**Collaborative robot arm with wrist camera and gripper**

**Who needs it**
- Machine builders who fit an arm to their own loading, picking and packing machines, working beside people without a fence. They want one unit that bolts on, sees and grips.

**What it must do**
- Six axes, 1300 mm reach, 12 kg payload (tool included) anywhere in that reach, two shifts a day.
- At least 100°/s at base and shoulder, 150°/s beyond.
- At least ±240° at base and tool, ±140° at the other axes.
- Repeatability ±0.15 mm.
- Gripper: parts up to 75 mm wide, at least 150 N at peak, full closing within 1.5 s, no lost part when power fails.

**Safety**
- ISO 10218-1 and ISO/TS 15066.
- Rounded outside, no arm cables that can snag.
- Holds its load when power fails; a trapped person can be freed without power.

**What it fits**
- Mounting plate 230 mm square: four M10 bolts on a 170 mm circle, 35° either side of the cable axis; two 6 mm pins, 176 mm apart, square to that axis.
- Tool face to ISO 9409-1-50-4-M6.
- 48 V DC supply, 300 W in typical work.
- At most 40 kg with gripper, for a two-person lift.
- Arm to IP54; 0 to 50 °C.

**Business**
- 800 a year.
- Works cost up to €12,000, gripper and camera included.
- The maker has a general machine shop with turning, milling, grinding, sheet cutting, welding and assembly. Regional suppliers offer castings, forgings, extrusions, plastic and rubber mouldings, gears, springs, coatings and circuit boards.

The designer's answer:

**What 12 kg at 1300 mm asks**

The payload alone puts 118 N × 1.3 m = 153 N m on the shoulder. With the arm's own weight I estimate 294 N m there and 132 N m at the elbow. At the wrist the flange can lie 155 mm from the first wrist axis, so the load asks 118 N × 0.155 m = 18 N m before its own overhang. These figures set three drive sizes.

Repeatability decides the gearing. A planetary gearbox with 3 arc minutes of play moves the tool by 0.00087 × 1300 = 1.1 mm, which is far too much. I choose strain wave reducers with crossed roller bearings.

**Six joints from three modules**

Motors in the base with belts along the arm would lighten the links, but the belts would have to cross every turning joint. I put a complete drive in each joint instead. Base and shoulder share one module, the elbow has its own, and the three wrist joints share the third. This repetition serves the cost aim.

Each module stacks reducer, frameless motor, brake, encoders and board round a hollow shaft, so the harness stays inside. At 76% efficiency:

- Base and shoulder: size 32, 121 rotor turns per output turn, 216 N m rated and 353 N m peak. The motor gives 216 / (121 × 0.76) = 2.35 N m at 2420 rpm, or 595 W of its 750 W.
- Elbow: size 25, 101 turns, 108 and 157 N m. It needs 446 W of 450 W at 180°/s, with almost nothing to spare.
- Wrist: size 17, 101 turns, 39 and 54 N m. It needs 161 W of 180 W.

Peak torque is a short overload. At full stretch with 12 kg, shoulder and elbow work between rated and peak. The controller must therefore limit acceleration there, and a long stop must rest on the brakes.

A 19-bit encoder on the output resolves 0.016 mm at full reach. A second one on the rotor lets the control box compare the two. Contact force is estimated from motor current; six torque sensors would strain the cost aim.

**A brake that needs little power**

A friction brake's magnet must pull back its whole clamping spring. I use a pin that catches a four-tooth ratchet. The pin's spring needs about 1 N to hold down, and the solenoid holds it on 1.5 W.

A sudden catch would shock the reducer, so the ratchet slips between two phenolic linings. At the shoulder, 400 N × 0.22 × 2 faces × 23.75 mm = 4.2 N m. Set within 10%, this holds at least 4.2 × 0.9 × 121 = 457 N m, against about 300 asked.

The price is a small drop. The rotor may turn almost 90° before a tooth meets the pin, which is 0.74° at the joint and up to 17 mm at full reach from the shoulder alone.

**Links that are stiff rather than strong**

The upper arm is 109 mm across with a 4 mm wall and flares to 134 mm at the shoulder. Payload bends it by about 0.4 mm at the tool. An 80 mm tube with the same wall would bend 2.6 times as much.

Turning it from solid would start with an 18 kg bar. Cast A356 needs a small part of that. At 800 arms a year I choose gravity dies with sand cores for base, housings, tubes and elbow bend; only seats, joint faces and holes are machined. The bend brings the forearm back toward the base axis.

Links join by a spigot in a skirt. A pin in a slot clocks them, and countersunk radial screws draw the skirt tight: twelve at each seam from the base to the forearm's root, sixteen M3 at each of the four wrist seams. A silicone ring covers the heads. Flanges with axial bolts would stand out beyond the links, where people touch them.

Output flanges, bearing plates and output tubes are turned from 6061, and rotor shafts from C45. Carrier plates are cut from 4 mm 5052 sheet. Caps are moulded in PC-ABS with 2.5 mm walls and large rounded edges.

**Leads through turning joints**

Power, bus and camera leads run through the hollow shafts. From base to second wrist joint they twist between fixed grips. The last joint turns ±270° and has only a short tube, so its leads lie in the end module as flat coils that wind like a clock spring. A slip ring would also have to pass the camera's Ethernet and add wear. Power and bus plug in at every drive board, and the camera lead parts at a coupler above it, so a joint comes out alone.

**Gripper and camera**

Air would need a hose along the arm, so the gripper is electric. A flat geared motor turns an M10 × 1.5 screw, which draws a bronze yoke and turns both knuckles. With greased friction of 0.09, peak pull is 1.05 N m / (4.5 mm × 0.16), about 1450 N. The screw can't be driven back at that friction, so a part stays held without power.

Leverage is poorest with the fingers closed: 725 N × 16.8 mm / 56.9 mm = 214 N at each pad, before pin friction. The 14.8 mm stroke at 13.5 mm/s takes 1.1 s. Parallel links keep the pads square, and a sprung hinge lets the tips fold round a part.

The bought 5-megapixel camera hangs beside the end module on a milled bracket. Its bezel stands 44 mm past the tool face, so a wide flat tool needs a spacer.

**Assembly and service**

Each joint is built and its brake set on the bench. The arm then goes together from the base upward, with the harness threaded at each seam. The end module, camera and gripper follow, then the caps, their plugs and calibration. Boards, encoders and brake are reached from the rear with a cap off. Four screws and one plug release the gripper from its coupling.

**Check against the brief**

- Reach: met, 636.1 + 557.9 + 106 = 1300 mm from shoulder axis to tool axis.
- Payload: missed for continuous work at full stretch. There 12 kg passes slowly or rests on the brakes; the rated torques carry about 6 kg. Shoulder and elbow need stronger reducers and motors, rated above 294 and 132 N m at the joint. Reducers weigh roughly as the cube of their size: one size up adds 3.1 kg at the shoulder and 1.7 kg at the elbow, more than the 4.2 kg left below 40, and a heavier elbow raises the shoulder's figure. So only the shoulder should grow, in a module apart from the base's, and the elbow needs a high-torque reducer of its present size; torque and weight of both are still to be confirmed. At the wrist, 12 kg centred 150 mm past the tool face already asks 118 N × 0.284 m = 33 N m of the rated 39. The gripper is meant for parts of about 5 kg, still to be tested.
- Speed: met by the drive ratings, 120°/s at base and shoulder and 180°/s beyond; full-load speed at full stretch is limited as above.
- Travel: met joint by joint, ±270° at base and tool, at least ±166° elsewhere. Past about 100° the shoulder takes the elbow down to the mounting face, so ±140° there needs a pedestal. With the second wrist joint folded back, the camera can meet the first wrist housing, so software must bar those poses. No hard stop backs it up, and an overrun would strain the leads, so each joint still needs a stop or a safety-rated limit in the control box.
- Repeatability, and the life of reducers and leads at two shifts a day: to be tested.
- Gripper: opening met at 85 mm; closing time met at 1.1 s by calculation. Force is 214 N at the worst place before friction, to be tested on the tool socket's 1.5 A supply. Holding without power is to be tested with worn-in grease.
- Contact safety under both standards: missed at the gripper, whose 214 N exceeds the 140 N that ISO/TS 15066 allows on a clamped hand. Its closing force must be kept below that until a part is surely held, by a safe limit not yet designed. On the arm: to be tested; reducer friction blurs the force estimate, so safe speeds beside people and the reliability of the stop functions must be worked out first.
- Outside: met on the arm's links, with rounded caps and no cable outside; missed at the hand. Square edges on the camera's bezel, the palm and the finger jaws would meet people first, so the bezel is milled round to 3 mm, the palm's outside to 2 mm and the backs of the jaws to 1.5 mm. The undersides of the jaws, the finger links, knuckles, carriers and the palm's slots have square edges and must be milled round too, with all radii proved in the contact tests. The gripper has one short lead.
- Holding on power failure: met by calculation for an arm at rest, with the drop described; the elbow has the least margin, 2.2 × 0.9 × 101 = 200 N m against 132. From full speed, the pin's catch and the distance over which the clutch slips are to be tested.
- Freeing a person: missed at the gripper, to be tested at the joints. Pressing the solenoid's knob frees a joint, but under a closed cap three or four screws would have to come out first. Each cap therefore has a 9 mm hole above the knob, shut by a rubber plug that a fingernail lifts out. An 8 mm plastic rod with a cupped end, hung beside the base, reaches the knob up to 40 mm down. Rod and hook aren't drawn yet, and every arm must be delivered with them. This is still a weak point: a caught person may need a helper to fetch the rod, and its push is to be tried while the loaded ratchet bears on the pin. The arm must be held up meanwhile, as a freed joint can fall. The gripper misses this need, because its screw locks on a finger too: it needs a hand release within reach of a caught person, still to be worked out.
- Mounting: met, about 203 mm across with the given bolts and pins. The base joint's bearing takes the arm's moment as tilt; its rating is to be confirmed.
- Tool face: met, with four M6 threads and a 6 mm pin hole on a 50 mm circle, a 31.5 mm recess and a 63 mm boss.
- Supply: 48 V met; 300 W typical to be tested.
- Mass: met, 33.7 kg specified. My own sum of the parts is nearer 35.8 kg, to be weighed, and still under 40; the stronger shoulder and elbow may use up the rest. The shoulder's reducer alone could bring 35.8 + 3.1 = 38.9 kg, so the sum must be redone with the new motors and housing.
- IP54 and 0 to 50 °C: to be tested. The gripper is not sealed.
- Cost: not costed, so €12,000 isn't shown; drives, castings, boards and assembly must be priced before release. Shared modules, castings and the lack of torque sensors serve it.

**Caught hands, square edges and 6 kg at full stretch**

The model that follows still has the weaker drives, a gripper without hand release, and square edges on the jaws' undersides, finger links, knuckles, carriers and palm slots. All three hold up its release, the last two because people could be hurt. So do the missing travel limits and the gripper's force on a hand.

design.py (build123d, millimetres) builds the pieces and their assembly, and ends with product, the parts list, where each made piece names the folder of its shop programs. Its other words: bodies: what moves as one, the first standing still; joins: how the copies of a body hold; joints: a tree, each at 0 in the pose drawn; stops: copies that meet at the end of a range; loops: pins that close a linkage; couples: gears, screws, belts and cables; followers: pushed along until they touch; springs: their two ends; cables: drawn only; order: each copy with the way it comes from, and how far; show: about six seconds of the product at work; stands: false if it is held, hung or bolted down; mounted: what a wall, door or bench holds; yearly: how many are made in a year; spec: the ratings, loads, sizes and flows of such a product; drives: what moves each axis; tools: tool points with their payload; tolerances: datums, sizes and fits that matter, by piece. Part 1 of 4:

FILE: design.py
"""Six-axis collaborative arm, 1300 mm reach and 12 kg payload, with wrist camera and two-finger gripper."""

from collections import defaultdict
from math import asin, atan, atan2, cos, degrees, hypot, pi, radians, sin, sqrt, tan
from types import SimpleNamespace as Sizes

from build123d import *


# ---------------------------------------------------------------- axes
SHOULDER_HEIGHT = 165.2  # mounting face to J2
UPPER_ARM = 636.1  # J2 to J3
FOREARM = 557.9  # J3 to J4
WRIST_OFFSET = 156.3  # J1 to J5, sideways
WRIST_STEP = 106  # J4 to J6
FLANGE_STEP = 113.15  # J5 to the tool flange
POSE = {"J1": -35, "J2": -25.5, "J3": 112, "J4": 31, "J5": 87, "J6": -14}
TRAVEL = {"J1": 270, "J2": 180, "J3": 166, "J4": 180, "J5": 180, "J6": 270}  # each way

# ---------------------------------------------------------------- threads and fits
PITCH = {2: 0.4, 2.5: 0.45, 3: 0.5, 4: 0.7, 5: 0.8, 6: 1, 10: 1.5}
CLEARANCE = {2: 2.4, 2.5: 2.9, 3: 3.4, 4: 4.5, 5: 5.5, 6: 6.6, 10: 11}  # ISO 273, medium
CAP_HEAD = {2: 3.8, 2.5: 4.5, 3: 5.5, 4: 7, 5: 8.5, 6: 10}  # ISO 4762
COUNTERBORE = {3: 6.5, 4: 8, 5: 10, 6: 11}
SUNK_HEAD = 2.24  # ISO 10642, times the thread
SLIP = 0.02  # a side: spigots and bonded seats
PRESS = 0.01  # a side
LEAD_IN = 0.5
PIN_LEAD_IN = 0.3
DOWEL = Sizes(d=3, length=8, depth=4, hole=4.5)  # clocks the tool flange, the camera and the gripper's parts
DRAFT = 1

# ---------------------------------------------------------------- seams
# A spigot stands in a skirt, a radial pin in a slot clocks it, countersunk radial screws draw the skirt tight on it, and a rubber ring covers their heads.
SEAM_PIN, SMALL_SEAM_PIN = Sizes(d=4, length=10, depth=5), Sizes(d=3, length=8, depth=3.5)
RING_WALL = 1.5
RING_STRETCH = 0.5  # a side; the ring is drawn as moulded, and lies flush once it is stretched on
HEAD_SUNK = 0.3
GAP = 1  # turning gap
SHOULDER_SEAM = Sizes(name="Shoulder", r=74, width=13, spigot=65, screw=5, length=16, count=12, pin=SEAM_PIN)
ROOT_SEAM = Sizes(name="Arm root", r=67, width=13, spigot=58, screw=5, length=16, count=12, pin=SEAM_PIN)
TOP_SEAM = Sizes(name="Arm top", r=54.5, width=11, spigot=47, screw=4, length=12, count=12, pin=SEAM_PIN)
ELBOW_SEAM = Sizes(name="Elbow", r=58.5, width=11, spigot=51, screw=4, length=12, count=12, pin=SEAM_PIN)
FOREARM_SEAM = Sizes(name="Forearm", r=44, width=11, spigot=36.5, screw=4, length=12, count=12, pin=SEAM_PIN)
WRIST_SEAM = Sizes(name="Wrist", r=44, width=9, spigot=37.5, screw=3, length=12, count=16, pin=SMALL_SEAM_PIN)

# ---------------------------------------------------------------- joint modules, three sizes
# z runs from the output face to the cap, x points to the neck. Round sizes are radii.
WALL = 4.5
BEARING_WIDTH = 7
BEARING_PROUD = 1.5
WAVE_SPRING = 0.8  # its preload outweighs the wave generator's thrust
SEAL_WIDTH = 4
MOUTH_FLARE = 1.5  # where the leads leave the output tube
PILOT = 1.5
CUP_WALL = 0.5
AIR_GAP = 0.5
DUST = Sizes(z=3, width=4, depth=4, wall=1.2)  # lip seal in the turning gap; it runs on the hard-anodised output flange
STUB = 18  # the rotor shaft (H7) is pressed this far onto the wave generator's hollow shaft (h6); stub_press, a side, carries motor and brake
FACE_CORD = 1
CHANNEL = 20  # width of the cable channel beside the stator
LEAD_SLOT = 16
# Pin brake. A light ratchet rides on the rotor shaft between two phenolic linings (mu 0.22), so that a catch at speed stops the ratchet alone:
# 0.3 J at the shoulder, which its springy ring takes up. The clutch's spring is long and soft: 0.5 mm of wear costs 6% of its force.
# Each clutch is run in, tried with a torque gauge and shimmed (1 mm is 12%) until it slips within 10% of 4.2, 2.2 or 0.7 N m.
# The spring lifts the catch pin with 0.5 N. The solenoid pushes it clear, and so does a rod on the plunger's knob, through the plugged hole in the cap.
RATCHET, LINING, PRESSURE_PLATE, CLUTCH_SPRING, CLUTCH_WIDTH = 2, 1, 1.5, 8, 5
SHIMS = 2  # the middle of the pack's range
RATCHET_TEETH, TOOTH_ROOT, TOOTH_TIP = 4, 6, 3.5
CLIP = Sizes(groove=0.8, depth=0.5, width=0.7, wall=2.2)
CATCH = Sizes(d=10, length=8.5, hollow=6, hollow_depth=6.5, gap=1, play=0.04, offset=3)  # gap: released pin to ratchet; offset: to the solenoid's axis
BLOCK = Sizes(height=10, floor=1, boss=7.5, foot=5, vent=2, screw=5, length=18, dowels=10, dowel=4, dowel_length=12)
BRAKE_STROKE = 3.5
CUT_PLAY = 0.15  # a side: laser-cut holes
SPRING = Sizes(wire=0.3, outer=5, coils=6, free=14.5)
SPRING_FITTED = BLOCK.height - BLOCK.floor - CATCH.length + CATCH.hollow_depth
SOLENOID, SOLENOID_LENGTH, SOLENOID_NOSE, SOLENOID_PITCH, PLUNGER = 13, 22, 8, 0.75, 3
POLE, ARMATURE, ARMATURE_LENGTH, KNOB = 6, 6, 10, 2
POST, PILLAR, POST_STUD = 3, 4, 6  # threads of the standoffs under the boards, and of those that carry the cap
POST_FLATS = {3: 5.5, 4: 7}
CARRIER_POST, BOARD_POST, CARRIER, BOARD = 20, 5, 4, 1.6
ENCODER_RING, ENCODER_PRESS = 3, 0.02  # the press is a side, and outlasts the scatter of a turned seat
RING_HUB = Sizes(height=0.4, end_play=0.4, puller=2)  # the output encoder's ring; its hub faces the tube bearing's inner ring alone
HEAT_PAD = Sizes(size=(20, 12, BOARD_POST + 1), from_socket=(5, -8.5))  # under the bridge's transistors
GROMMET = Sizes(lip=0.8, flange=1, squeeze=0.2)
COUPLER = Sizes(d=5.5, length=14, height=14, y=2.4)  # in the camera lead, above each drive board
# Two pegs in reamed holes of the carrier plate give each read head its gap and its square stand; nothing is set.
READER = Sizes(width=20, depth=12, foot=2, nose=7, height=4, gap=0.5, pitch=13, screw=2.5, length=6, apart=45, peg=2, peg_length=2.5, pegs=(2.5, 10))
CAP_WALL, CAP_CROWN, CAP_DRAFT, WELL, WELL_FLOOR = 2.5, 1, 0.6, 8.5, 2
CAP_GROOVE = Sizes(width=3.5, floor=1, depth=0.8)  # round the cap's raised middle
RELEASE = Sizes(hole=9, boss=7, depth=6, squeeze=0.1, seat=5.3, rim=6.5, height=2)  # plugged hole in the cap, above the solenoid's knob
BAND_SQUEEZE, BAND_LIP, BAND_SKIRT = 0.9, 2, 1  # the cap squeezes its band by 11 to 13%


def module(**given):
    """A size of joint module, with the levels and radii that follow from its catalogue parts."""
    j = Sizes(**given)
    j.race = j.collar + j.spline_width
    j.hat = j.race + j.race_width
    j.plate = j.hat + j.hat_width
    j.floor = j.plate + j.plate_width
    j.stack = j.floor + 1 + j.winding
    j.stack_end = j.stack + j.stack_length
    j.deck = j.stack_end + j.winding + 1
    j.front_bearing = j.collar + BEARING_PROUD - BEARING_WIDTH
    j.front_seal = j.front_bearing - WAVE_SPRING - SEAL_WIDTH
    j.cam = j.collar + BEARING_PROUD + 0.5
    j.rear_bearing = j.floor - SEAL_WIDTH - 2 - BEARING_WIDTH
    j.stub = j.floor + 1
    j.ratchet = j.deck + BLOCK.height + CATCH.gap
    j.clutch = j.ratchet - LINING - 2 * PRESSURE_PLATE - CLUTCH_SPRING - SHIMS
    j.clip = j.ratchet + RATCHET + LINING + PRESSURE_PLATE
    j.carrier = j.deck + CARRIER_POST
    j.shaft_end = j.carrier - 0.5
    j.output_ring = j.carrier + CARRIER + RING_HUB.end_play
    j.tube_end = j.output_ring + RING_HUB.height + ENCODER_RING
    j.board = j.carrier + CARRIER + BOARD_POST
    j.well = j.deck + j.pillar
    j.stub_r, j.rotor_seat, j.clutch_seat, j.flats = j.journal - 2, j.journal - 0.25, j.journal - 1.5, j.journal - 2.5
    j.clutch_r = j.clutch_seat + CLUTCH_WIDTH
    j.catch = j.clutch_r + 1 + BLOCK.boss
    j.solenoid = j.catch + CATCH.offset
    j.track, j.ring_seat, j.lead_hole = j.journal + 2.5, j.steady - 0.5, j.steady + 0.5
    j.room = j.r - WALL
    j.board_r = j.post_circle + 4
    j.way = (j.stator + 4 + j.room) / 2  # the harness passes the stator here
    return j


SHOULDER = module(  # strain wave size 32, 110 mm motor, bearings 6809
    name="Shoulder", seam=SHOULDER_SEAM, r=76, length=191, split=152, slant=14, band=7, cap_edge=16, crown=54,
    size=32, ratio=120, rated=216, peak=353, speed=120, watts=750, clutch_newtons=400, slip=4.2, bearing_newtons=250,
    reducer=71, race_r=58, spline=55, cup=40.5, collar=8, spline_width=14, race_width=28, hat_width=3.5, plate_width=6.5, cam_width=13,
    screw=5, outer_circle=66, outer_count=12, outer_length=50, inner_circle=50, inner_count=12, inner_length=30, inner_seat=0,
    stator=55, rotor=34, stack_length=25, winding=6, bearing="6809", journal=22.5, bearing_r=29, seal=27.5, nose=20, nose_seal=23.5, hollow=17.5, stub_press=0.03, tube=16, tube_bore=13,
    steady_bearing="F6706", steady=15, steady_r=18.5, steady_flange=(19.5, 1), brake_turn=180, reader_turn=270, notch_turn=270,
    post_circle=65, pillars=(45, 135, 225, 315), pillar=80, carrier_posts=(25, 110, 206, 335), board_posts=(68, 160, 290), power_lead=6, motor_lead=4,
    grams=Sizes(spline=450, inner=880, outer=1050, cup=205, cam=630, stator=950, rotor=260))
ELBOW = module(  # strain wave size 25, 85 mm motor, bearings 6807
    name="Elbow", seam=ELBOW_SEAM, r=60, length=153, split=124, slant=12, band=6, cap_edge=14, crown=41,
    size=25, ratio=100, rated=108, peak=157, speed=180, watts=450, clutch_newtons=270, slip=2.2, bearing_newtons=140,
    reducer=55, race_r=44.5, spline=42.5, cup=31, collar=7, spline_width=10, race_width=22, hat_width=3, plate_width=6, cam_width=9,
    screw=4, outer_circle=51, outer_count=12, outer_length=40, inner_circle=38.5, inner_count=12, inner_length=25, inner_seat=-2,
    stator=42.5, rotor=26, stack_length=20, winding=5, bearing="6807", journal=17.5, bearing_r=23.5, seal=22.5, nose=15, nose_seal=18.5, hollow=13.5, stub_press=0.03, tube=13, tube_bore=10.5,
    steady_bearing="F6705", steady=12.5, steady_r=16, steady_flange=(17, 1), brake_turn=180, reader_turn=270, notch_turn=270,
    post_circle=50, pillars=(45, 135, 225, 315), pillar=60, carrier_posts=(25, 110, 206, 335), board_posts=(68, 160, 290), power_lead=4.5, motor_lead=3.4,
    grams=Sizes(spline=200, inner=410, outer=500, cup=110, cam=300, stator=480, rotor=110))
WRIST = module(  # strain wave size 17, 60 mm motor, bearings 6805
    name="Wrist", seam=WRIST_SEAM, r=45.5, length=124, split=90, slant=21, band=6, cap_edge=10, crown=27,
    size=17, ratio=100, rated=39, peak=54, speed=180, watts=180, clutch_newtons=120, slip=0.7, bearing_newtons=70,
    reducer=40, race_r=31.5, spline=30, cup=21, collar=6, spline_width=6.5, race_width=17, hat_width=2.5, plate_width=5, cam_width=6,
    screw=3, outer_circle=37, outer_count=8, outer_length=30, inner_circle=27, inner_count=8, inner_length=20, inner_seat=-3,
    stator=30, rotor=18, stack_length=16, winding=4, bearing="6805", journal=12.5, bearing_r=18.5, seal=16, nose=11, nose_seal=14, hollow=9, stub_press=0.025, tube=9, tube_bore=7,
    steady_bearing="F6703", steady=8.5, steady_r=11.5, steady_flange=(12.25, 0.8), brake_turn=120, reader_turn=205, notch_turn=240,
    post_circle=35.5, pillars=(60, 180, 300), pillar=50, carrier_posts=(28, 152, 265), board_posts=(77, 163, 283), power_lead=2.9, motor_lead=2.6,
    grams=Sizes(spline=70, inner=160, outer=220, cup=55, cam=130, stator=210, rotor=45))

# Necks: height above the output face, reach from the axis, flare, blend at crown and flank and on the diagonals between them, and the step behind the skirt's bore.
TURRET_NECK = Sizes(joint=SHOULDER, seam=SHOULDER_SEAM, z=87, reach=97, flare=0, blend=(3, 16), step=3)
SHOULDER_NECK = Sizes(joint=SHOULDER, seam=ROOT_SEAM, z=84, reach=98, flare=4, blend=(5, 18), step=3)
ELBOW_NECK = Sizes(joint=ELBOW, seam=TOP_SEAM, z=70, reach=78, flare=1, blend=(5, 15), step=3)
WRIST_NECK = Sizes(joint=WRIST, seam=WRIST_SEAM, z=50, reach=WRIST_STEP - 50, flare=0, blend=(2, 10), step=4.5)

# Connectors, plug and socket mated: width, depth, height. Their places on the drive board: radius, angle.
CONNECTORS = {"Power connector": (10.2, 5.2, 19), "Motor connector": (12, 5.2, 19), "Wrist power connector": (10.9, 6.4, 15.5), "Wrist motor connector": (8.4, 6.4, 15.5),
              "Tool power connector": (12.4, 5.8, 10), "Gripper motor connector": (9.9, 5.8, 10),
              "Four-pole connector": (8.3, 4.3, 7), "Two-pole connector": (5.8, 4.3, 7), "Three-pole connector": (7, 4.3, 7), "Six-pole connector": (10.8, 4.3, 7), "Eight-pole connector": (13.3, 4.3, 7)}
CONNECTOR_PINS = {"Power connector": (2, 5, 1.8), "Motor connector": (3, 3.5, 1.9)}  # count, pitch, hole
SHOULDER.sockets = {"tube power": (44, 240), "neck power": (44, 295), "motor": (52, 46), "tube bus": (30, 115), "neck bus": (30, 75), "brake": (48, 150), "encoder": (56, 247)}
ELBOW.sockets = {"tube power": (34, 240), "neck power": (34, 295), "motor": (37.5, 46), "tube bus": (25, 120), "neck bus": (25, 82), "brake": (38, 150), "encoder": (44, 248)}
WRIST.sockets = {"tube power": (24, 262), "neck power": (24, 308), "motor": (29, 46), "tube bus": (23, 170), "neck bus": (22, 80), "brake": (33, 148), "encoder": (32.5, 205)}
BUS_LEAD, CAMERA_LEAD, TOOL_LEAD, GRIP_MOTOR_LEAD, BUTTON_LEAD, SMALL_LEAD, BUTTON_WIRE = 3, 3, 2.5, 2.2, 2.2, 1.5, 1
# The 48 V lead thins toward the tool. Its size in each joint's output tube and in its neck is that of the hole which grips it there.
POWER_LEAD = {axis: {"tube": tube.power_lead, "neck": neck.power_lead} for axis, tube, neck in (
    ("J1", SHOULDER, SHOULDER), ("J2", SHOULDER, ELBOW), ("J3", WRIST, ELBOW), ("J4", WRIST, WRIST), ("J5", WRIST, WRIST), ("J6", WRIST, WRIST))}

# ---------------------------------------------------------------- base and links
BASE = Sizes(r=100, rim=18, top=SHOULDER_HEIGHT - TURRET_NECK.z, wall=7, sole=12, opening=64, cover_r=76.5, cover=2, cover_circle=72.5, seal_r=67, seal_cord=2, groove=3,
             bolt_circle=85, bolt_turn=35, pocket=30, pocket_end=73, bay_clear=15, pad=16, pin=6, pin_depth=10, pin_circle=88,
             boss_width=48, boss_top=58, socket_z=32, socket=20, socket_pitch=1.5, recess=36, recess_depth=11)
BEND = Sizes(reach=77, drop=TURRET_NECK.reach + SHOULDER_NECK.z - ELBOW_NECK.z - WRIST_OFFSET + WRIST_STEP, walls=(10, 5, 5, 10))
# Tubes: radius of the waist, and the length of the flare at each end.
UPPER_TUBE = Sizes(length=UPPER_ARM - SHOULDER_NECK.reach - ELBOW_NECK.reach, ends=(ROOT_SEAM, TOP_SEAM), wall=4, waist=TOP_SEAM.r, flares=(150, 0))
FOREARM_TUBE = Sizes(length=FOREARM - BEND.reach - WRIST_NECK.reach, ends=(FOREARM_SEAM, WRIST_SEAM), wall=3.5, waist=41.5, flares=(150, 140))
SPIGOT_WALL = 8
CENTRE = 1.5  # chamfer in each end of a tube, for the centres that it is finished between

# ---------------------------------------------------------------- end module; z runs from J6's output face to the tool
END = Sizes(r=44, bore=33, length=44, glow=8, glow_squeeze=1, glow_r=41.5, window=24, screw_circle=37, camera_flat=42, port_z=22, port_flat=42.5, socket=10, socket_pitch=1,
            button=12, board_r=31, board_circle=25, dowel_turn=28)
TOOL_THREAD = 8  # M8 x 1 round connector, IEC 61076-2-104
# Tool flange: ISO 9409-1-50-4-M6
FLANGE = Sizes(face=FLANGE_STEP - WRIST_NECK.z, plate=10, edge=4, boss=31.5, circle=25, screw=6, recess=15.75, recess_depth=6, pin=6, pin_depth=7, pilot=3, hollow=14)
CAMERA = Sizes(y=-79, width=78, depth=66, corner=26, taper=2, top=0, split=12, front=103, wall=2.5, lid_edge=9.5, front_edge=1,
               bar_width=24, bar_back=-53, bar_front=-61, foot=34, foot_screws=29, dowels=(8.5, 16), lead_z=20.5, lead_hole=8, lead_way=10, leads=1.5,
               body=30, body_z=58, screws=(64, 82), lens=18, lamp=35, window=38, glass=1.5, end_screws=7,
               button=8, button_pitch=0.75, button_head=(13, 1.5), button_seal=5, coupler=(-91, 19), buttons=((-1, 38), (-1, 22), (1, 22)))  # buttons: flank and level, well away from J5's barrel
BEZEL = Sizes(thickness=4, edge=3, opening=34, screws=(23.5, 17.5), screw=2.9, length=9.5, hole=3.2, sunk=2.4, pilot=2.2, pilot_depth=9, boss=6.5, boss_height=11)
# The camera housing is sealed: a foam gasket under the lid, a saddle round the bracket's foot, an O-ring under each button and lid screw, and the glued window.
LID_GASKET = Sizes(free=3, fitted=2, width=4, inset=0.2)
LID_SEAM = CAMERA.split - LID_GASKET.fitted
LID_WELL = 6.5
STAY = Sizes(y=-102.5, length=90, thread=8, pad=7)  # ties the lid's far edge to the shell's floor
SADDLE = Sizes(web=2, flare=1.5, squeeze=0.5, lip=2, faces=(-45, -50.5))
# J6 turns furthest and has the shortest tube. Its three leads leave that tube free and lie in the end module as flat coils, one above the other,
# which wind up and unwind like a clock spring
COIL = Sizes(r=30.5, start=-4, turns=2, pitch=3.2, clip=215, clip_arc=20, clip_wall=1)
COIL_LEVELS = {kind: CAMERA.lead_z - CAMERA.leads - k * COIL.pitch for k, kind in enumerate(("camera", "bus", "power"))}

# ---------------------------------------------------------------- gripper; z runs from the coupling's face to the finger tips
COUPLING = Sizes(r=37.5, height=11, pilot=4, play=0.04, head_seat=4.5, register=36, skirt=2, recess=1.5, dowel=33, gland_z=23, gland=6)
GRIP = Sizes(height=35, roof=5, room=29, edge=5, screws=(17.5, 27), head_seat=4, palm_screws=(23, 11), palm_dowel=(-28, 11), boss=12, boss_height=3,
             palm_half=15, palm_edge=2, slot=7.3, palm_top=79, palm_neck=19, bridge_half=12, palm_boss=11, pin=5, bush=7, stub=10, close=46.1)
GRIP_MOTOR = Sizes(r=21.5, length=23.5, circle=17, boss=8, boss_height=1.2, hub=6, hub_length=9, spacer=4, board_r=28.5)
KNUCKLE_PIVOT, INNER_PIVOT = (30.6, 54.9), (12.7, 61.4)
LINK = (37.6, 43)  # both sides of the parallelogram, gripper open
KNUCKLE_END = (62.1, 50.8)
OUTER_TIP = (KNUCKLE_PIVOT[0] + LINK[0], KNUCKLE_PIVOT[1] + LINK[1])
INNER_TIP = (INNER_PIVOT[0] + LINK[0], INNER_PIVOT[1] + LINK[1])
FINGER = Sizes(opening=85, half=13.5, eye=6, tongue=7, seat=112, tip=146, width=22, blade=5, edge=1.5, pad=1.5, foot=6, foot_end=63, screw_x=57, plate=2, hub=7.5,
               inner_bar=4, inner_web=(28, 38), inner_holes=(17, 25), inner_hole=2.5)
PALM_PAD = (2 * GRIP.bridge_half, 26, 2)
OUTER_FORKS = (KNUCKLE_END[1] + 17, OUTER_TIP[1] - 14)  # floors of the outer link's two forks
INNER_EYE = 5.7
# Each finger is a five-bar. A spring holds the outer link's heel pin against the end of its slot in the knuckle, and the pads stay parallel.
# When a part stops the inner link, the hinge at the knuckle's end gives, and the tip folds round the part.
WRAP = Sizes(angle=30, heel=11.7, heel_turn=145, anchor=12, anchor_turn=180, pin=3, play=0.1, ear=4, wire=1, coil=8.7, width=8, leg=12)
# A lead screw draws a bronze yoke down; a hardened slide block in each of its jaws turns a knuckle by a hardened pin. The thread bears 6 MPa at peak, the blocks 10 MPa.
CRANK = Sizes(r=19, open=18, pin=4, eye=4, block=8, play=0.1)
YOKE = Sizes(half=18, core=7.2, upper=5, lower=3, overrun=0.3)
CRANK_PIN = (KNUCKLE_PIVOT[0] - CRANK.r * cos(radians(CRANK.open)), KNUCKLE_PIVOT[1] + CRANK.r * sin(radians(CRANK.open)))
GRIP_STROKE = CRANK.r * (sin(radians(CRANK.open)) + sin(radians(GRIP.close - CRANK.open)))
JAW = (CRANK.block + CRANK.play) / 2
BRIDGE = CRANK_PIN[1] + JAW + YOKE.upper + YOKE.overrun  # the yoke stalls on the palm's bridge when the fingers are open
SPINDLE = Sizes(d=10, thread=(39.5, 68.5), neck=4, journal=3, press=0.003, bearing=9.5, bearing_width=6, seats=(31.6, 70.6), end_play=0.1, tail=24, flat=2.5, float=0.1)

UP, DOWN = (Align.CENTER, Align.CENTER, Align.MIN), (Align.CENTER, Align.CENTER, Align.MAX)
FLIP = Rot(180, 0, 0)


# ================================================================ sketches and patterns
def polar(r, angle):
    return r * cos(radians(angle)), r * sin(radians(angle))


def outline(points, plane=Plane.XZ):
    """A closed sketch through points; on XZ it is the half section (r, z) of a turned piece."""
    area = sum(a[0] * b[1] - a[1] * b[0] for a, b in zip(points, [*points[1:], points[0]]))
    with BuildSketch(plane) as sketch:
        Polygon(*(points if area > 0 else points[::-1]), align=None)
    return sketch.sketch


def ring(inner, outer, z0, z1):
    return outline([(inner, z0), (outer, z0), (outer, z1), (inner, z1)])


def hull(circles):
    """The outline drawn tight round circles (x, y, r), which are given anticlockwise."""
    sides = []
    for (ax, ay, ar), (bx, by, br) in zip(circles, [*circles[1:], circles[0]]):
        out = degrees(atan2(by - ay, bx - ax) - pi / 2 + asin((ar - br) / hypot(bx - ax, by - ay)))
        sides.append((Vector(ax, ay) + Vector(polar(ar, out)), Vector(bx, by) + Vector(polar(br, out))))
    with BuildSketch() as sketch:
        with BuildLine():
            for (start, end), (onward, _) in zip(sides, [*sides[1:], sides[0]]):
                Line(start, end)
                TangentArc(end, onward, tangent=end - start)
        make_face()
    return sketch.sketch


def facing(at, out):
    """The mouth of a hole, or the seat of a screw: z points out of the metal."""
    return Location(Plane(at, z_dir=out))


def steps(count, half=False):
    return [360 * (k + 0.5 * half) / count for k in range(count)]


def bolt_circle(r, angles, z, way=1):
    return [facing((*polar(r, a), z), (0, 0, way)) for a in angles]


def corners(place, z, way=1):
    return [facing((sx * place[0], sy * place[1], z), (0, 0, way)) for sx in (-1, 1) for sy in (-1, 1)]


def seam_holes(seam, r):
    return [facing((*polar(r, a), HEAD_SUNK - seam.width / 2), (*polar(1, a), 0)) for a in steps(seam.count, half=True)]


def bore(d, depth):
    Cylinder(d / 2, depth, align=DOWN, mode=Mode.SUBTRACT)


def thread_depths(d, engaged):
    """Depth of the thread and of the drilled hole, for a screw that goes in so far."""
    return round(engaged + 1.6 * PITCH[d], 1), round(engaged + 3.6 * PITCH[d], 1)


def tapped(d, engaged):
    thread, drilled = thread_depths(d, engaged)
    bore(d, thread)
    bore(d - PITCH[d], drilled)


def reamed(d, depth):
    bore(d, depth)
    bore(d - 0.2, depth + 0.6)


def lead_in(d):
    Cone(d / 2 - 0.1, d / 2 + PIN_LEAD_IN, PIN_LEAD_IN + 0.1, align=DOWN, mode=Mode.SUBTRACT)


def seat(d, depth):
    """A reamed through hole for a pin or bush."""
    bore(d, depth)
    lead_in(d)


def countersunk(d, depth, sunk=HEAD_SUNK):
    mouth = SUNK_HEAD * d / 2 + sunk
    bore(CLEARANCE[d], depth)
    Cone(0.5, mouth, mouth - 0.5, align=DOWN, mode=Mode.SUBTRACT)


def engaged(seam):
    return seam.length - (seam.r - RING_WALL - HEAD_SUNK - seam.spigot)


def skirt_bore(seam):
    return [(0, 0), (seam.spigot + LEAD_IN, 0), (seam.spigot, -LEAD_IN), (seam.spigot, -seam.width - 0.5), (0, -seam.width - 0.5)]


def spigot(seam):
    """From the spigot's end to its shoulder."""
    r = seam.spigot - SLIP
    return [(r - LEAD_IN, -seam.width), (r, LEAD_IN - seam.width), (r, 0)]


def seam_pin(seam):
    return facing((seam.spigot, 0, HEAD_SUNK - seam.width / 2), (1, 0, 0))


def slot_size(seam):
    """Width and depth of the skirt's slot for the seam pin."""
    return seam.pin.d + 2 * SLIP, seam.width / 2 + seam.pin.d / 2


def cut_slot(seam, place):
    with Locations(place * Pos(seam.r - 5, 0, 0)):
        Box(12, *slot_size(seam), align=DOWN, mode=Mode.SUBTRACT)


def cut_skirt(seam, place):
    axis = Axis(place.position, Plane(place).z_dir)
    revolve(outline(skirt_bore(seam)).moved(place), axis, mode=Mode.SUBTRACT)
    with Locations(*(place * hole for hole in seam_holes(seam, seam.r - RING_WALL))):
        countersunk(seam.screw, seam.r - seam.spigot)
    cut_slot(seam, place)


def neck_end(neck):
    return Location(Plane((neck.reach, 0, neck.z), x_dir=(0, 0, 1), z_dir=(1, 0, 0)))


def cap_plane(j, lift):
    """The slanted seam between housing and cap; lift is measured along the axis."""
    return Plane((0, 0, j.split + lift), x_dir=(cos(radians(j.slant)), 0, sin(radians(j.slant))), z_dir=(-sin(radians(j.slant)), 0, cos(radians(j.slant))))


# ================================================================ housings and their covers
def neck_blend(neck):
    """The neck as one flowing face, from its ring to where it runs out in the barrel."""
    r, around, along = neck.joint.r, 32, 6
    rows = [[] for _ in range(along + 1)]
    for angle in steps(around):
        c, s = polar(1, angle)
        root = neck.seam.r + neck.flare * (1 - s * s / 2)
        run = neck.blend[0] + (neck.blend[1] - neck.blend[0]) * (2 * s * c) ** 2
        start = Vector(neck.reach - neck.seam.width, neck.seam.r * c, neck.z + neck.seam.r * s)
        corner = Vector(sqrt(r * r - (root * c) ** 2), root * c, neck.z + root * s)
        end = Vector(*polar(r - 0.6, degrees(asin(root * c / r) + 0.6 * run * c / r)), corner.Z + run * s)
        for k, row in enumerate(rows):
            t = k / along
            row.append(start * (1 - t) ** 2 + corner * 2 * t * (1 - t) + end * t * t)
    rows.append([Vector(-10, p.Y / 2, neck.z + (p.Z - neck.z) * 0.9) for p in rows[-1]])
    wires = [Wire([Edge.make_spline(row, periodic=True, parameters=list(range(around + 1)))]) for row in rows]
    return Solid(Shell([Face(wires[0]), *Shell.make_loft(wires[:-1]).faces(), *Shell.make_loft(wires[-2:], True).faces(), Face(wires[-1])])).fix()


def barrel_bore(j):
    """Reducer seat, stator seat, deck and the room under the cap, from the front."""
    web, seat = j.stator - 1.5, j.stator + SLIP
    return [(0, GAP), (j.reducer + 0.8, GAP), (j.reducer, GAP + 0.8), (j.reducer, j.floor), (seat + LEAD_IN, j.floor), (seat, j.floor + LEAD_IN), (seat, j.stack_end), (web, j.stack_end),
            (web, j.deck), (j.room, j.deck), (j.room, j.length), (0, j.length)]


def neck_room(neck, back=0):
    """The cored way from the neck into the room under the cap; back is stock left on the deck."""
    j = neck.joint
    floor = j.floor + j.outer_length - (j.floor - j.race) + 3.6 * PITCH[j.screw] + 3.5
    with BuildPart() as room:
        with Locations(neck_end(neck)):
            Cylinder(neck.seam.spigot - neck.step, neck.reach - 5, align=DOWN)
        Cylinder(j.r - 0.5, j.deck + back, align=UP, mode=Mode.SUBTRACT)
        with BuildSketch(Plane.XY.offset(floor)):
            with Locations((j.stator + 4, 0)):
                RectangleRounded(j.r + 1 - j.stator - 4, CHANNEL, 2, align=(Align.MIN, Align.CENTER))
        extrude(amount=j.deck + 8 - floor)
        with BuildSketch(Plane.XY.offset(j.stack_end - 0.5)):
            with Locations((j.stator - 6, 0)):
                Rectangle(13, LEAD_SLOT, align=(Align.MIN, Align.CENTER))
        extrude(amount=j.deck + 6 - j.stack_end)
    return room.part


def reducer_holes(j, z):
    return bolt_circle(j.outer_circle, steps(j.outer_count, half=True), z, -1)


def output_holes(j, z):
    return bolt_circle(j.inner_circle, steps(j.inner_count), z, -1)


def pillar_holes(j, z):
    return bolt_circle(j.post_circle, j.pillars, z)


def carrier_holes(j, z):
    return bolt_circle(j.post_circle, j.carrier_posts, z)


def board_holes(j, z):
    return bolt_circle(j.post_circle, j.board_posts, z)


def block_screw(j, z, turn=0):
    return bolt_circle(j.post_circle, (turn,), z)


def block_dowels(j, z, turn=0):
    return bolt_circle(j.post_circle, [turn + side * degrees(BLOCK.dowels / j.post_circle) for side in (-1, 1)], z)


def make_housing(neck):
    j, seam = neck.joint, neck.seam
    with BuildPart() as housing:
        revolve(ring(0, j.r, GAP, j.length), Axis.Z)
        add(neck_blend(neck))
        with Locations(neck_end(neck)):
            Cylinder(seam.r - RING_WALL, seam.width + 1, align=DOWN)
        split(bisect_by=cap_plane(j, -j.band / 2), keep=Keep.BOTTOM)
        revolve(outline(barrel_bore(j)), Axis.Z, mode=Mode.SUBTRACT)
        add(neck_room(neck), mode=Mode.SUBTRACT)
        cut_skirt(seam, neck_end(neck))
        with Locations(*reducer_holes(j, j.floor)):
            tapped(j.screw, j.outer_length - (j.floor - j.race))
        with Locations(*carrier_holes(j, j.deck)):
            tapped(POST, POST_STUD)
        with Locations(*pillar_holes(j, j.deck)):
            tapped(PILLAR, POST_STUD)
        with Locations(*block_screw(j, j.deck, j.brake_turn)):
            tapped(BLOCK.screw, BLOCK.length - BLOCK.height)
        with Locations(*block_dowels(j, j.deck, j.brake_turn)):
            reamed(BLOCK.dowel - 2 * PRESS, BLOCK.dowel_length / 2)
    return housing.part


def cap_body(j, wall):
    """The cap's outside, or with a wall its inside, before the seam is cut."""
    low, top = j.split - j.r * tan(radians(j.slant)), j.length - CAP_CROWN - wall
    r, middle = j.r - wall, j.crown + CAP_GROOVE.width / 2
    groove = [(j.crown + CAP_GROOVE.width, top), *((middle + side * CAP_GROOVE.floor / 2, top - CAP_GROOVE.depth) for side in (1, -1))]
    with BuildSketch(Plane.XZ) as half:
        Polygon((0, low - 20), (r + 20 * tan(radians(CAP_DRAFT)), low - 20), (r - (top - low) * tan(radians(CAP_DRAFT)), top), *groove, (j.crown, top + CAP_CROWN), (0, top + CAP_CROWN), align=None)
        fillet(half.vertices().sort_by(Axis.X)[-2], j.cap_edge - wall)
    with BuildPart() as body:
        revolve(half.sketch, Axis.Z)
    return body.part


def cap_wells(j, wall):
    """The notches for the cap's screws, or with a wall the bosses round them."""
    with BuildPart() as wells:
        with BuildSketch(Plane.XY.offset(j.well + WELL_FLOOR * (not wall))):
            for angle in j.pillars:
                with Locations(Rot(0, 0, angle) * Pos(j.post_circle + 10, 0)):
                    SlotCenterToCenter(20, WELL + 2 * wall)
        extrude(amount=j.length - j.well + 1, taper=-2 * DRAFT)
    return wells.part


def release_port(j):
    """The mouth of the cap's hole for the release rod."""
    return Pos(*polar(j.solenoid, j.brake_turn), j.length)


def cap_skin(j):
    with BuildPart() as skin:
        add(cap_body(j, 0))
        with Locations(release_port(j)):
            Cylinder(RELEASE.boss, RELEASE.depth, align=DOWN)
        add(cap_wells(j, 0), mode=Mode.SUBTRACT)
        split(bisect_by=cap_plane(j, j.band / 2), keep=Keep.TOP)
    return skin.part


def cap_room(j):
    with BuildPart() as room:
        add(cap_body(j, CAP_WALL))
        add(cap_wells(j, WELL_FLOOR), mode=Mode.SUBTRACT)
        with Locations(*pillar_holes(j, j.well + WELL_FLOOR)):
            Cylinder(CLEARANCE[PILLAR] / 2, WELL_FLOOR + 1, align=DOWN)
        with Locations(release_port(j)):
            Cylinder(RELEASE.boss, RELEASE.depth, align=DOWN, mode=Mode.SUBTRACT)
            Cylinder(RELEASE.hole / 2, RELEASE.depth + 1, align=DOWN)
    return room.part


def make_cap(j):
    with BuildPart() as cap:
        add(cap_skin(j))
        add(cap_room(j), mode=Mode.SUBTRACT)
    return cap.part


def make_cap_band(j):
    """The light gasket in the slanted seam; one lip stands inside the cap, the other inside the housing."""
    with BuildPart() as band:
        for r, low, rise in ((j.r, 0, 0), (j.r - 0.6, 0, BAND_SQUEEZE), (j.r - CAP_WALL - 0.4, 0, BAND_SQUEEZE + BAND_LIP), (j.room, BAND_LIP, 0)):
            hoop = revolve(ring(j.room - BAND_SKIRT, r, 0, j.length), Axis.Z, mode=Mode.PRIVATE)
            add(hoop.split(cap_plane(j, j.band / 2 + rise), Keep.BOTTOM).split(cap_plane(j, -j.band / 2 - low), Keep.TOP))
    return band.part


def seam_ring_section(seam):
    outer, edge = seam.r - RING_STRETCH, 0.3
    return [(outer - RING_WALL, -seam.width), (outer - edge, -seam.width), (outer, edge - seam.width), (outer, -edge), (outer - edge, 0), (outer - RING_WALL, 0)]


def make_seam_ring(seam):
    with BuildPart() as cover:
        revolve(outline(seam_ring_section(seam)), Axis.Z)
    return cover.part


# ================================================================ turned pieces of a joint
def flange_section(j):
    rim, track, top, spring = j.reducer - 0.3, j.reducer - DUST.depth, j.collar + PILOT, j.front_bearing - WAVE_SPRING
    seat, collar = j.bearing_r + SLIP / 2, 1 - j.seam.width
    return [(j.tube + 1.2, -j.seam.width), *spigot(j.seam), (rim, 0), (rim, DUST.z - 1), (track, DUST.z - 1),
            (track, top - 1.2), (track - 0.6, top), (j.spline + SLIP + 0.3, top), (j.spline + SLIP, top - 0.3), (j.spline + SLIP, j.collar),
            (seat + LEAD_IN, j.collar), (seat, j.collar - LEAD_IN), (seat, spring), (j.nose_seal + LEAD_IN, spring), (j.nose_seal, spring - LEAD_IN), (j.nose_seal, j.front_seal),
            (j.tube, j.front_seal), (j.tube, collar + 0.3), (j.tube + 0.3, collar), (j.tube + 1.2, collar)]


def make_output_flange(j):
    with BuildPart() as flange:
        revolve(outline(flange_section(j)), Axis.Z)
        with Locations(*output_holes(j, -j.seam.width)):
            bore(CLEARANCE[j.screw], j.seam.width + j.collar)
            bore(COUNTERBORE[j.screw], j.seam.width + j.inner_seat)
        with Locations(*seam_holes(j.seam, j.seam.spigot)):
            tapped(j.seam.screw, engaged(j.seam))
        with Locations(seam_pin(j.seam)):
            reamed(j.seam.pin.d - 2 * PRESS, j.seam.pin.depth)
    return flange.part


def tube_section(j):
    """The output tube guards the harness and carries the output encoder's ring. It is pressed into the flange up to its collar, with retaining compound, and runs in a ball bearing beside the ring."""
    start, seat, shank, ring_seat = -j.seam.width, j.tube + 1.5 * PRESS, j.steady - PRESS / 2, j.ring_seat + ENCODER_PRESS
    flare = [(j.tube_bore, start + MOUTH_FLARE), (j.tube_bore + 0.3 * MOUTH_FLARE, start + 0.3 * MOUTH_FLARE)]
    return [(j.tube_bore + MOUTH_FLARE, start), (j.tube + 1, start), (j.tube + 1, start + 1), (seat, start + 1), (seat, j.front_seal), (shank, j.front_seal + LEAD_IN), (shank, j.output_ring), (ring_seat, j.output_ring),
            (ring_seat, j.tube_end - 0.3), (ring_seat - 0.3, j.tube_end), (j.tube_bore + 0.3, j.tube_end), (j.tube_bore, j.tube_end - 0.3), *flare]


def make_output_tube(j):
    with BuildPart() as tube:
        revolve(outline(tube_section(j)), Axis.Z)
    return tube.part


def shaft_section(j, grooved=True):
    """It carries the magnet rotor, the brake's clutch and the motor encoder's ring."""
    fit, collar, seat, edge = j.stub_r - j.stub_press, j.journal + 1, j.clutch_seat + ENCODER_PRESS, 0.3
    floor = j.stub + STUB + 0.5
    groove = [(seat, j.clip - CLIP.groove + CLIP.width), (j.clutch_seat - CLIP.depth, j.clip - CLIP.groove + CLIP.width), (j.clutch_seat - CLIP.depth, j.clip + CLIP.width), (seat, j.clip + CLIP.width)]
    return [(fit + LEAD_IN, j.stub), (collar, j.stub), (collar, j.stack), (j.rotor_seat, j.stack), (j.rotor_seat, j.clutch), (seat, j.clutch), *groove * grooved,
            (seat, j.shaft_end - edge), (seat - edge, j.shaft_end), (j.hollow, j.shaft_end), (j.hollow, floor), (fit, floor), (fit, j.stub + LEAD_IN)]


def make_rotor_shaft(j):
    with BuildPart() as shaft:
        revolve(outline(shaft_section(j)), Axis.Z)
        with Locations((0, j.flats + 2, j.clutch), (0, -j.flats - 2, j.clutch)):
            Box(2 * j.journal, 4, j.shaft_end - j.clutch, align=UP, mode=Mode.SUBTRACT)
    return shaft.part


def plate_section(j):
    rim, hub, seat, lip = j.reducer - SLIP, min(j.cup - 0.5, j.bearing_r + 4), j.bearing_r - PRESS / 2, j.seal - 1
    back = j.rear_bearing + BEARING_WIDTH
    return [(seat + 0.3, j.rear_bearing), (hub, j.rear_bearing), (hub, j.plate), (rim, j.plate), (rim, j.floor - LEAD_IN), (rim - LEAD_IN, j.floor),
            (j.seal + LEAD_IN, j.floor), (j.seal, j.floor - LEAD_IN), (j.seal, j.floor - SEAL_WIDTH), (lip, j.floor - SEAL_WIDTH), (lip, back), (seat, back), (seat, j.rear_bearing + 0.3)]


def make_bearing_plate(j):
    with BuildPart() as plate:
        revolve(outline(plate_section(j)), Axis.Z)
        with Locations(*reducer_holes(j, j.plate)):
            bore(CLEARANCE[j.screw], j.plate_width)
    return plate.part


# ================================================================ pin brake; the catch lies toward +x
def make_pressure_plate(j):
    with BuildPart() as plate:
        Cylinder(j.clutch_r, PRESSURE_PLATE, align=UP)
        with BuildSketch():
            Circle(j.clutch_seat + CUT_PLAY)
            Rectangle(2 * j.journal, 2 * (j.flats + CUT_PLAY), mode=Mode.INTERSECT)
        extrude(amount=PRESSURE_PLATE, mode=Mode.SUBTRACT)
    return plate.part


def make_brake_lining(j):
    with BuildPart() as lining:
        revolve(ring(j.clutch_seat + 0.5, j.clutch_r, 0, LINING), Axis.Z)
    return lining.part


def make_ratchet(j):
    """Its teeth reach past the catch pin's middle and stay short of the solenoid's plunger."""
    root, tip = j.clutch_r - 1, j.catch + 0.8
    with BuildPart() as ratchet:
        with BuildSketch() as star:
            Circle(j.clutch_r)
            with PolarLocations(0, RATCHET_TEETH, 45):
                Polygon((root, -TOOTH_ROOT / 2), (tip, -TOOTH_TIP / 2), (tip, TOOTH_TIP / 2), (root, TOOTH_ROOT / 2), align=None)
            fillet([v for v in star.vertices() if abs(hypot(v.X, v.Y) - j.clutch_r) < 0.01 and abs(v.Y) > 1], 3)
            Circle(j.clutch_seat + CUT_PLAY, mode=Mode.SUBTRACT)
        extrude(amount=RATCHET)
    return ratchet.part


def catch_bore(j):
    return Pos(j.catch, 0, BLOCK.height)


def make_catch_block(j):
    left, right = (tuple(p.position)[:2] for p in block_dowels(j, 0))
    with BuildPart() as block:
        extrude(hull([(j.catch, 0, BLOCK.boss), (*left, BLOCK.foot), (j.post_circle, 0, BLOCK.foot), (*right, BLOCK.foot)]), BLOCK.height)
        with Locations(catch_bore(j)):
            seat(CATCH.d, BLOCK.height - BLOCK.floor)
            bore(BLOCK.vent, BLOCK.height)
        with Locations(*block_screw(j, BLOCK.height)):
            bore(CLEARANCE[BLOCK.screw], BLOCK.height)
        with Locations(*block_dowels(j, BLOCK.height)):
            bore(BLOCK.dowel + SLIP, BLOCK.height)
    return block.part


def catch_section(stock=0):
    r, edge = (CATCH.d - CATCH.play) / 2 + stock, 0.2
    return [(CATCH.hollow / 2, 0), (r - edge, 0), (r, edge), (r, CATCH.length - edge), (r - edge, CATCH.length), (0, CATCH.length), (0, CATCH.hollow_depth), (CATCH.hollow / 2, CATCH.hollow_depth)]


def make_catch_pin():
    with BuildPart() as pin:
        revolve(outline(catch_section()), Axis.Z)
    return pin.part


def make_brake_spring():
    with BuildPart() as spring:
        revolve(ring(SPRING.outer / 2 - SPRING.wire, SPRING.outer / 2, 0, SPRING_FITTED), Axis.Z)
    return spring.part


def readers(j):
    """The output encoder's head stands on the carrier plate, and the motor encoder's hangs under it."""
    return Rot(0, 0, j.reader_turn) * Pos(j.track + READER.gap, 0, CARRIER), Rot(0, 0, j.reader_turn + READER.apart) * Pos(j.track + READER.gap, 0, 0) * FLIP


def reader_screws(place, z):
    return [place * Pos(READER.depth / 2 + 1, side * READER.pitch / 2, z) for side in (-1, 1)]


def reader_pegs(place, z):
    return [Pos(*tuple((place * Pos(x, 0)).position)[:2], z) for x in READER.pegs]


def lead_notch(j):
    with BuildSketch() as notch:
        with Locations((j.way - j.power_lead / 2 - 2, 0)):
            RectangleRounded(40, CHANNEL + 2, 2, align=(Align.MIN, Align.CENTER))
    return notch.sketch


def deck_outline(j, hole, solenoid):
    """Carrier plate and drive board: a ring with notches for the leads and the cap's pillars, and a hole at the solenoid."""
    with BuildSketch() as deck:
        Circle(j.board_r)
        Circle(hole, mode=Mode.SUBTRACT)
        add(lead_notch(j), mode=Mode.SUBTRACT)
        with Locations(Rot(0, 0, j.notch_turn) * Pos(j.board_r, 0)):
            RectangleRounded(8, 6, 1.5, mode=Mode.SUBTRACT)
        with Locations(polar(j.solenoid, j.brake_turn)):
            Circle(solenoid / 2, mode=Mode.SUBTRACT)
        with Locations(*(Rot(0, 0, a) * Pos(j.post_circle + 5, 0) for a in j.pillars)):
            SlotCenterToCenter(10, POST_FLATS[PILLAR] + 2, mode=Mode.SUBTRACT)
    return deck.sketch


def make_carrier_plate(j):
    """It holds both read heads and the output tube's rear bearing, which is bonded in, with its flange in a recess; that bearing centres the plate before its screws are tightened."""
    rim, height = j.steady_flange
    with BuildPart() as plate:
        extrude(deck_outline(j, j.steady_r + SLIP, SOLENOID_NOSE), CARRIER)
        with Locations((0, 0, CARRIER)):
            bore(2 * rim + 0.5, height)
        with Locations((0, 0, CARRIER - height)):
            lead_in(2 * (j.steady_r + SLIP))
        with Locations(*(peg for place in readers(j) for peg in reader_pegs(place, CARRIER))):
            bore(READER.peg + SLIP, CARRIER)
        with Locations(*(screw for place in readers(j) for screw in reader_screws(place, 0))):
            bore(READER.screw, CARRIER)
        with Locations(*carrier_holes(j, CARRIER)):
            bore(CLEARANCE[POST], CARRIER)
        with Locations(*board_holes(j, CARRIER)):
            bore(POST, CARRIER)
    return plate.part


def make_drive_board(j):
    with BuildPart() as board:
        extrude(deck_outline(j, j.lead_hole, SOLENOID + 1.5), BOARD)
        with Locations(*board_holes(j, BOARD)):
            bore(POST + 0.2, BOARD)
        for use in j.sockets:
            if socket_piece(j, use) in CONNECTOR_PINS:
                count, pitch, hole = CONNECTOR_PINS[socket_piece(j, use)]
                with Locations(Pos(0, 0, -j.board) * socket_place(j, use)), GridLocations(pitch, 1, count, 1):
                    bore(hole, BOARD)
    return board.part


# ================================================================ bought pieces of a joint
def face_groove(r, z, way):
    return ring(r - 0.7, r + 0.7, z, z + way * 0.8 * FACE_CORD)


def face_seals(j):
    """Mean radii of the O-rings in the reducer's two faces."""
    return j.cup + 2.5, j.outer_circle - j.screw - 1


def raceway(j, play):
    """The line between the crossed roller bearing's rings; the rollers are drawn with the inner ring."""
    r, middle, roller = j.race_r + play, j.race + j.race_width / 2, j.race_width / 7
    return [(r, j.race), (r, middle - roller), (r + roller, middle), (r, middle + roller), (r, j.hat)]


def make_circular_spline(j):
    with BuildPart() as spline:
        revolve(ring(j.cup + CUP_WALL + 0.05, j.spline, j.collar, j.race), Axis.Z)
        revolve(face_groove(face_seals(j)[0], j.collar, 1), Axis.Z, mode=Mode.SUBTRACT)
        with Locations(*output_holes(j, j.collar)):
            bore(CLEARANCE[j.screw], j.spline_width)
    return spline.part


def make_inner_race(j):
    with BuildPart() as race:
        revolve(outline([(j.cup + 1.5, j.race), *raceway(j, -0.04)[:-1], (j.race_r - 0.04, j.hat - 1.5), (j.cup + 1.5, j.hat - 1.5)]), Axis.Z)
        with Locations(*output_holes(j, j.race)):
            bore(j.screw, j.race_width / 2)
    return race.part


def make_outer_race(j):
    with BuildPart() as race:
        revolve(outline([*raceway(j, 0), (j.reducer - SLIP, j.hat), (j.reducer - SLIP, j.race)]), Axis.Z)
        with Locations(*reducer_holes(j, j.race)):
            bore(CLEARANCE[j.screw], j.race_width)
    return race.part


def make_flexspline(j):
    mouth, rim, sheet = j.collar + 0.5, j.reducer - 0.1, j.hat + 0.6
    with BuildPart() as hat:
        revolve(outline([(j.cup, mouth), (j.cup + CUP_WALL, mouth), (j.cup + CUP_WALL, j.hat), (rim, j.hat), (rim, j.plate), (j.race_r, j.plate), (j.race_r - 1, sheet), (j.cup, sheet)]), Axis.Z)
        revolve(face_groove(face_seals(j)[1], j.plate, -1), Axis.Z, mode=Mode.SUBTRACT)
        with Locations(*reducer_holes(j, j.hat)):
            bore(CLEARANCE[j.screw], j.hat_width)
    return hat.part


def make_wave_generator(j):
    """Cam and hollow shaft are one hardened, ground piece, with a track for a shaft seal at each end; the flexible bearing is drawn with them."""
    race, end, seat, collar = j.cup - j.cam_width / 2, j.cam + j.cam_width, j.journal + PRESS / 2, j.journal + 1.75
    front, tip = j.front_bearing + BEARING_WIDTH, j.front_seal + 0.8
    with BuildPart() as cam:
        revolve(outline([(j.hollow, tip), (j.nose - LEAD_IN, tip), (j.nose, tip + 1), (j.nose, j.front_bearing),
                         (seat - 0.3, j.front_bearing), (seat, j.front_bearing + 0.3), (seat, front), (j.journal + 1, front), (j.journal + 1, j.cam), (j.cup - 0.04, j.cam), (j.cup - 0.04, end),
                         (collar, end), (collar, j.rear_bearing), (seat, j.rear_bearing), (seat, j.stub - 0.6), (seat - 0.4, j.stub), (j.stub_r, j.stub), (j.stub_r, j.stub + STUB - 0.3),
                         (j.stub_r - 0.3, j.stub + STUB), (j.hollow, j.stub + STUB)]), Axis.Z)
        for z in (j.cam, end - 1):
            revolve(ring(race, j.cup - 1, z, z + 1), Axis.Z, mode=Mode.SUBTRACT)
    return cam.part


def make_dust_ring(j):
    case, lip, back = j.reducer + 0.05, j.reducer - DUST.depth, DUST.z + DUST.width
    with BuildPart() as seal:
        revolve(outline([(case, DUST.z), (case, back), (lip + 1, back), (lip, DUST.z + 1.2), (lip, DUST.z + 0.6), (lip + 0.7, DUST.z + 0.6),
                         (lip + 1.8, back - DUST.wall), (case - DUST.wall, back - DUST.wall), (case - DUST.wall, DUST.z)]), Axis.Z)
    return seal.part


def lane(j, kind):
    """Where a lead lies across the output tube, and across the channel beside the stator."""
    return {"power": (-j.power_lead / 2 - 1.9, -j.power_lead / 2 - 3.8), "bus": (0, -2), "camera": (3.4, 1.4), "motor": (None, LEAD_SLOT / 2 - j.motor_lead / 2 - 0.5)}[kind]


def lead_sizes(axis, side):
    return {"power": POWER_LEAD[axis][side], "bus": BUS_LEAD, "camera": CAMERA_LEAD}


def make_tube_grommet(j, axis):
    """Grips the three leads, so that their twist ends here and not at the plugs, and keeps them off the turning tube's edge."""
    with BuildPart() as grommet:
        Cylinder(j.lead_hole + GROMMET.squeeze, BOARD, align=UP)
        with Locations((0, 0, BOARD)):
            Cylinder(j.lead_hole + GROMMET.lip, GROMMET.flange, align=UP)
        for kind, d in lead_sizes(axis, "tube").items():
            with Locations((0, lane(j, kind)[0], BOARD + GROMMET.flange)):
                bore(d, BOARD + GROMMET.flange)
    return grommet.part


def make_lead_clamp(j, axis):
    """Grips the leads that come up beside the stator; its lips clip over the edge of the carrier plate's notch."""
    with BuildPart() as clamp:
        for z, height, over in ((-GROMMET.flange, GROMMET.flange, GROMMET.lip), (0, CARRIER, GROMMET.squeeze), (CARRIER, GROMMET.flange, GROMMET.lip)):
            with BuildSketch(Plane.XY.offset(z)):
                offset(lead_notch(j), over)
                Circle(j.board_r + 1, mode=Mode.INTERSECT)
            extrude(amount=height)
        for kind, d in {**lead_sizes(axis, "neck"), "motor": j.motor_lead}.items():
            with Locations((j.way, lane(j, kind)[1])):
                Hole(d / 2)
    return clamp.part


def make_heat_pad():
    with BuildPart() as pad:
        Box(*HEAT_PAD.size, align=UP)
    return pad.part

def make_release_plug():
    """Its rim is lifted for a fingernail."""
    shank = RELEASE.hole / 2 + RELEASE.squeeze
    with BuildPart() as plug:
        revolve(outline([(0, -RELEASE.depth), (shank - LEAD_IN, -RELEASE.depth), (shank, LEAD_IN - RELEASE.depth), (shank, 0), (RELEASE.seat, 0),
                         (RELEASE.rim, 0.7), (RELEASE.rim, 1.2), (RELEASE.rim - 0.8, RELEASE.height), (0, RELEASE.height)]), Axis.Z)
    return plug.part


def make_coupler():
    """Plug and socket, mated along x."""
    with BuildPart() as pair:
        Cylinder(COUPLER.d / 2 - 0.5, COUPLER.length, rotation=(0, 90, 0))
        Cylinder(COUPLER.d / 2, COUPLER.length / 2, rotation=(0, 90, 0))
    return pair.part


def make_stator(j):
    with BuildPart() as stator:
        revolve(ring(j.rotor + AIR_GAP, j.stator, j.stack, j.stack_end), Axis.Z)
        revolve(ring(j.rotor + 1.5, j.stator - 2.5, j.stack - j.winding, j.stack_end + j.winding), Axis.Z)
    return stator.part


def make_rotor(j):
    with BuildPart() as rotor:
        revolve(ring(j.rotor_seat + SLIP, j.rotor, j.stack, j.stack_end), Axis.Z)
    return rotor.part


def make_ring(inner, outer, width):
    with BuildPart() as piece:
        revolve(ring(inner, outer, 0, width), Axis.Z)
        chamfer(piece.edges().filter_by(GeomType.CIRCLE), min(0.3, width / 4, (outer - inner) / 4))
    return piece.part


def inner_ring_r(inner, outer):
    return inner + 0.32 * (outer - inner)


def make_bearing_ring(inner, outer, width, outside):
    middle = inner_ring_r(inner, outer)
    return make_ring(middle + 0.05, outer, width) if outside else make_ring(inner, middle, width)


def make_flanged_ring(j):
    """The outer ring of the output tube's bearing."""
    rim, height = j.steady_flange
    with BuildPart() as outer:
        add(make_bearing_ring(j.steady, j.steady_r, CARRIER, True))
        revolve(ring(j.steady_r - 0.5, rim, CARRIER - height, CARRIER), Axis.Z)
    return outer.part


def puller_holes(j):
    return bolt_circle(j.track - 2.5, (0, 180), RING_HUB.height + ENCODER_RING)


def make_output_ring(j):
    """Two threads take the puller."""
    with BuildPart() as track:
        with Locations((0, 0, RING_HUB.height)):
            add(make_ring(j.ring_seat, j.track, ENCODER_RING))
        revolve(ring(j.ring_seat, inner_ring_r(j.steady, j.steady_r) - 0.1, 0, RING_HUB.height + 0.3), Axis.Z)
        with Locations(*puller_holes(j)):
            bore(RING_HUB.puller, ENCODER_RING)
    return track.part


def make_o_ring(r, cord):
    with BuildPart() as seal:
        Torus(r, cord / 2)
    return seal.part


def make_solenoid():
    rod, room, back = PLUNGER / 2 + 0.05, ARMATURE / 2 + 0.05, POLE + ARMATURE_LENGTH + BRAKE_STROKE
    with BuildPart() as coil:
        Cylinder(SOLENOID / 2, SOLENOID_LENGTH, align=UP)
        Cylinder(SOLENOID_NOSE / 2, CARRIER, align=DOWN)
        revolve(outline([(0, -CARRIER), (rod, -CARRIER), (rod, POLE), (room, POLE), (room, back), (rod, back), (rod, SOLENOID_LENGTH), (0, SOLENOID_LENGTH)]), Axis.Z, mode=Mode.SUBTRACT)
    return coil.part


def make_plunger():
    """Its rod runs through the solenoid, from the catch pin to the knob for release by hand."""
    tip, knob = BLOCK.height - CARRIER_POST - CARRIER, SOLENOID_LENGTH + 1
    with BuildPart() as plunger:
        with Locations((0, 0, tip)):
            Cylinder(PLUNGER / 2, knob - tip, align=UP)
        fillet(plunger.edges().sort_by(Axis.Z)[0], 0.8)
        with Locations((0, 0, POLE)):
            Cylinder(ARMATURE / 2, ARMATURE_LENGTH, align=UP)
        with Locations((0, 0, knob)):
            Cylinder(ARMATURE / 2, KNOB, align=UP)
    return plunger.part


def make_reader():
    """It reads the rim of its ring; x points away from the joint's axis."""
    with BuildPart() as reader:
        with Locations((READER.depth / 2, 0)):
            Box(READER.depth, READER.width, READER.foot, align=UP)
            Box(READER.depth, READER.nose, READER.height, align=UP)
        with Locations(*reader_screws(Location(), READER.foot)):
            bore(CLEARANCE[READER.screw], READER.foot)
        with Locations(*reader_pegs(Location(), 0)):
            Cylinder(READER.peg / 2, READER.peg_length, align=DOWN)
        chamfer(reader.edges().group_by(Axis.Z)[0], PIN_LEAD_IN)
    return reader.part


def post_thread(d, length):
    return min(2 * d, length - 1)


def make_post(length, d=POST):
    with BuildPart() as post:
        with BuildSketch():
            RegularPolygon(POST_FLATS[d] / 2, 6, major_radius=False)
        extrude(amount=length)
        Cylinder(d / 2, POST_STUD, align=DOWN)
        with Locations((0, 0, length)):
            bore(d, post_thread(d, length))
    return post.part


def make_nut(d, flats, height):
    with BuildPart() as nut:
        with BuildSketch():
            RegularPolygon(flats / 2, 6, major_radius=False)
            Circle(d / 2, mode=Mode.SUBTRACT)
        extrude(amount=height)
    return nut.part


def make_connector(name):
    width, depth, height = CONNECTORS[name]
    with BuildPart() as pair:
        Box(width, depth, 0.6 * height, align=UP)
        Box(width - 1.2, depth - 1.2, height, align=UP)
        with Locations((0, depth / 2 - 0.6, 0)):
            Box(2, 1.2, 0.85 * height, align=UP)  # key
    return pair.part


def make_cap_screw(d, length):
    with BuildPart() as screw:
        Cylinder(CAP_HEAD[d] / 2, d, align=UP)
        chamfer(screw.edges().sort_by(Axis.Z)[-1], d / 10)
        Cylinder(d / 2, length, align=DOWN)
        with BuildSketch(Plane.XY.offset(d)):
            RegularPolygon(0.4 * d, 6, major_radius=False)
        extrude(amount=-0.55 * d, mode=Mode.SUBTRACT)
    return screw.part


def make_button_screw(d, length, head, height):
    with BuildPart() as screw:
        Cylinder(head / 2, height, align=UP)
        fillet(screw.edges().sort_by(Axis.Z)[-1], 0.8 * height)
        Cylinder(d / 2, length, align=DOWN)
        with BuildSketch(Plane.XY.offset(height)):
            RegularPolygon(0.3 * d, 6, major_radius=False)
        extrude(amount=-0.4 * d, mode=Mode.SUBTRACT)
    return screw.part


def make_sunk_screw(d, length):
    head = SUNK_HEAD * d / 2
    with BuildPart() as screw:
        revolve(outline([(0, 0), (head, 0), (d / 2, d / 2 - head), (d / 2, -length), (0, -length)]), Axis.Z)
        with BuildSketch():
            RegularPolygon(0.31 * d, 6, major_radius=False)
        extrude(amount=-0.4 * d, mode=Mode.SUBTRACT)
    return screw.part


def make_pin(d, length):
    with BuildPart() as pin:
        Cylinder(d / 2, length, align=UP)
        chamfer(pin.edges().filter_by(GeomType.CIRCLE), d / 10)
    return pin.part


def make_bush(length):
    return make_ring(GRIP.pin / 2 + SLIP, GRIP.bush / 2 + 1.5 * PRESS, length)


# ================================================================ base
def base_bolts():
    return [polar(BASE.bolt_circle, a) for a in (BASE.bolt_turn, 180 - BASE.bolt_turn, 180 + BASE.bolt_turn, -BASE.bolt_turn)]


def base_pockets():
    """The middle line of each bolt pocket, from the centre of its round end outward."""
    return [[tuple(Vector(bolt).normalized() * r)[:2] for r in (BASE.pocket_end + BASE.pocket / 2, BASE.r + BASE.pocket)] for bolt in base_bolts()]


def base_skin(foot=0):
    """The flared outside with the socket's boss; foot is stock under the sole."""
    shoulder = BASE.top - SHOULDER_SEAM.width
    with BuildPart() as skin:
        with BuildSketch(Plane.XZ) as half:
            Polygon((0, -foot), (BASE.r + (BASE.rim + foot) * tan(radians(1.5)), -foot), (BASE.r, BASE.rim), (SHOULDER_SEAM.r, shoulder), (0, shoulder), align=None)
            fillet(half.vertices().sort_by(Axis.X)[-2], 10)
        revolve(axis=Axis.Z)
        with BuildSketch(Plane.XY.offset(-foot)):
            with Locations((-BASE.r + 19, 0)):
                RectangleRounded(42 + 2 * foot * tan(radians(2)), BASE.boss_width + 2 * foot * tan(radians(2)), 8 + foot * tan(radians(2)))
        extrude(amount=BASE.boss_top + foot, taper=2)
    return skin.part
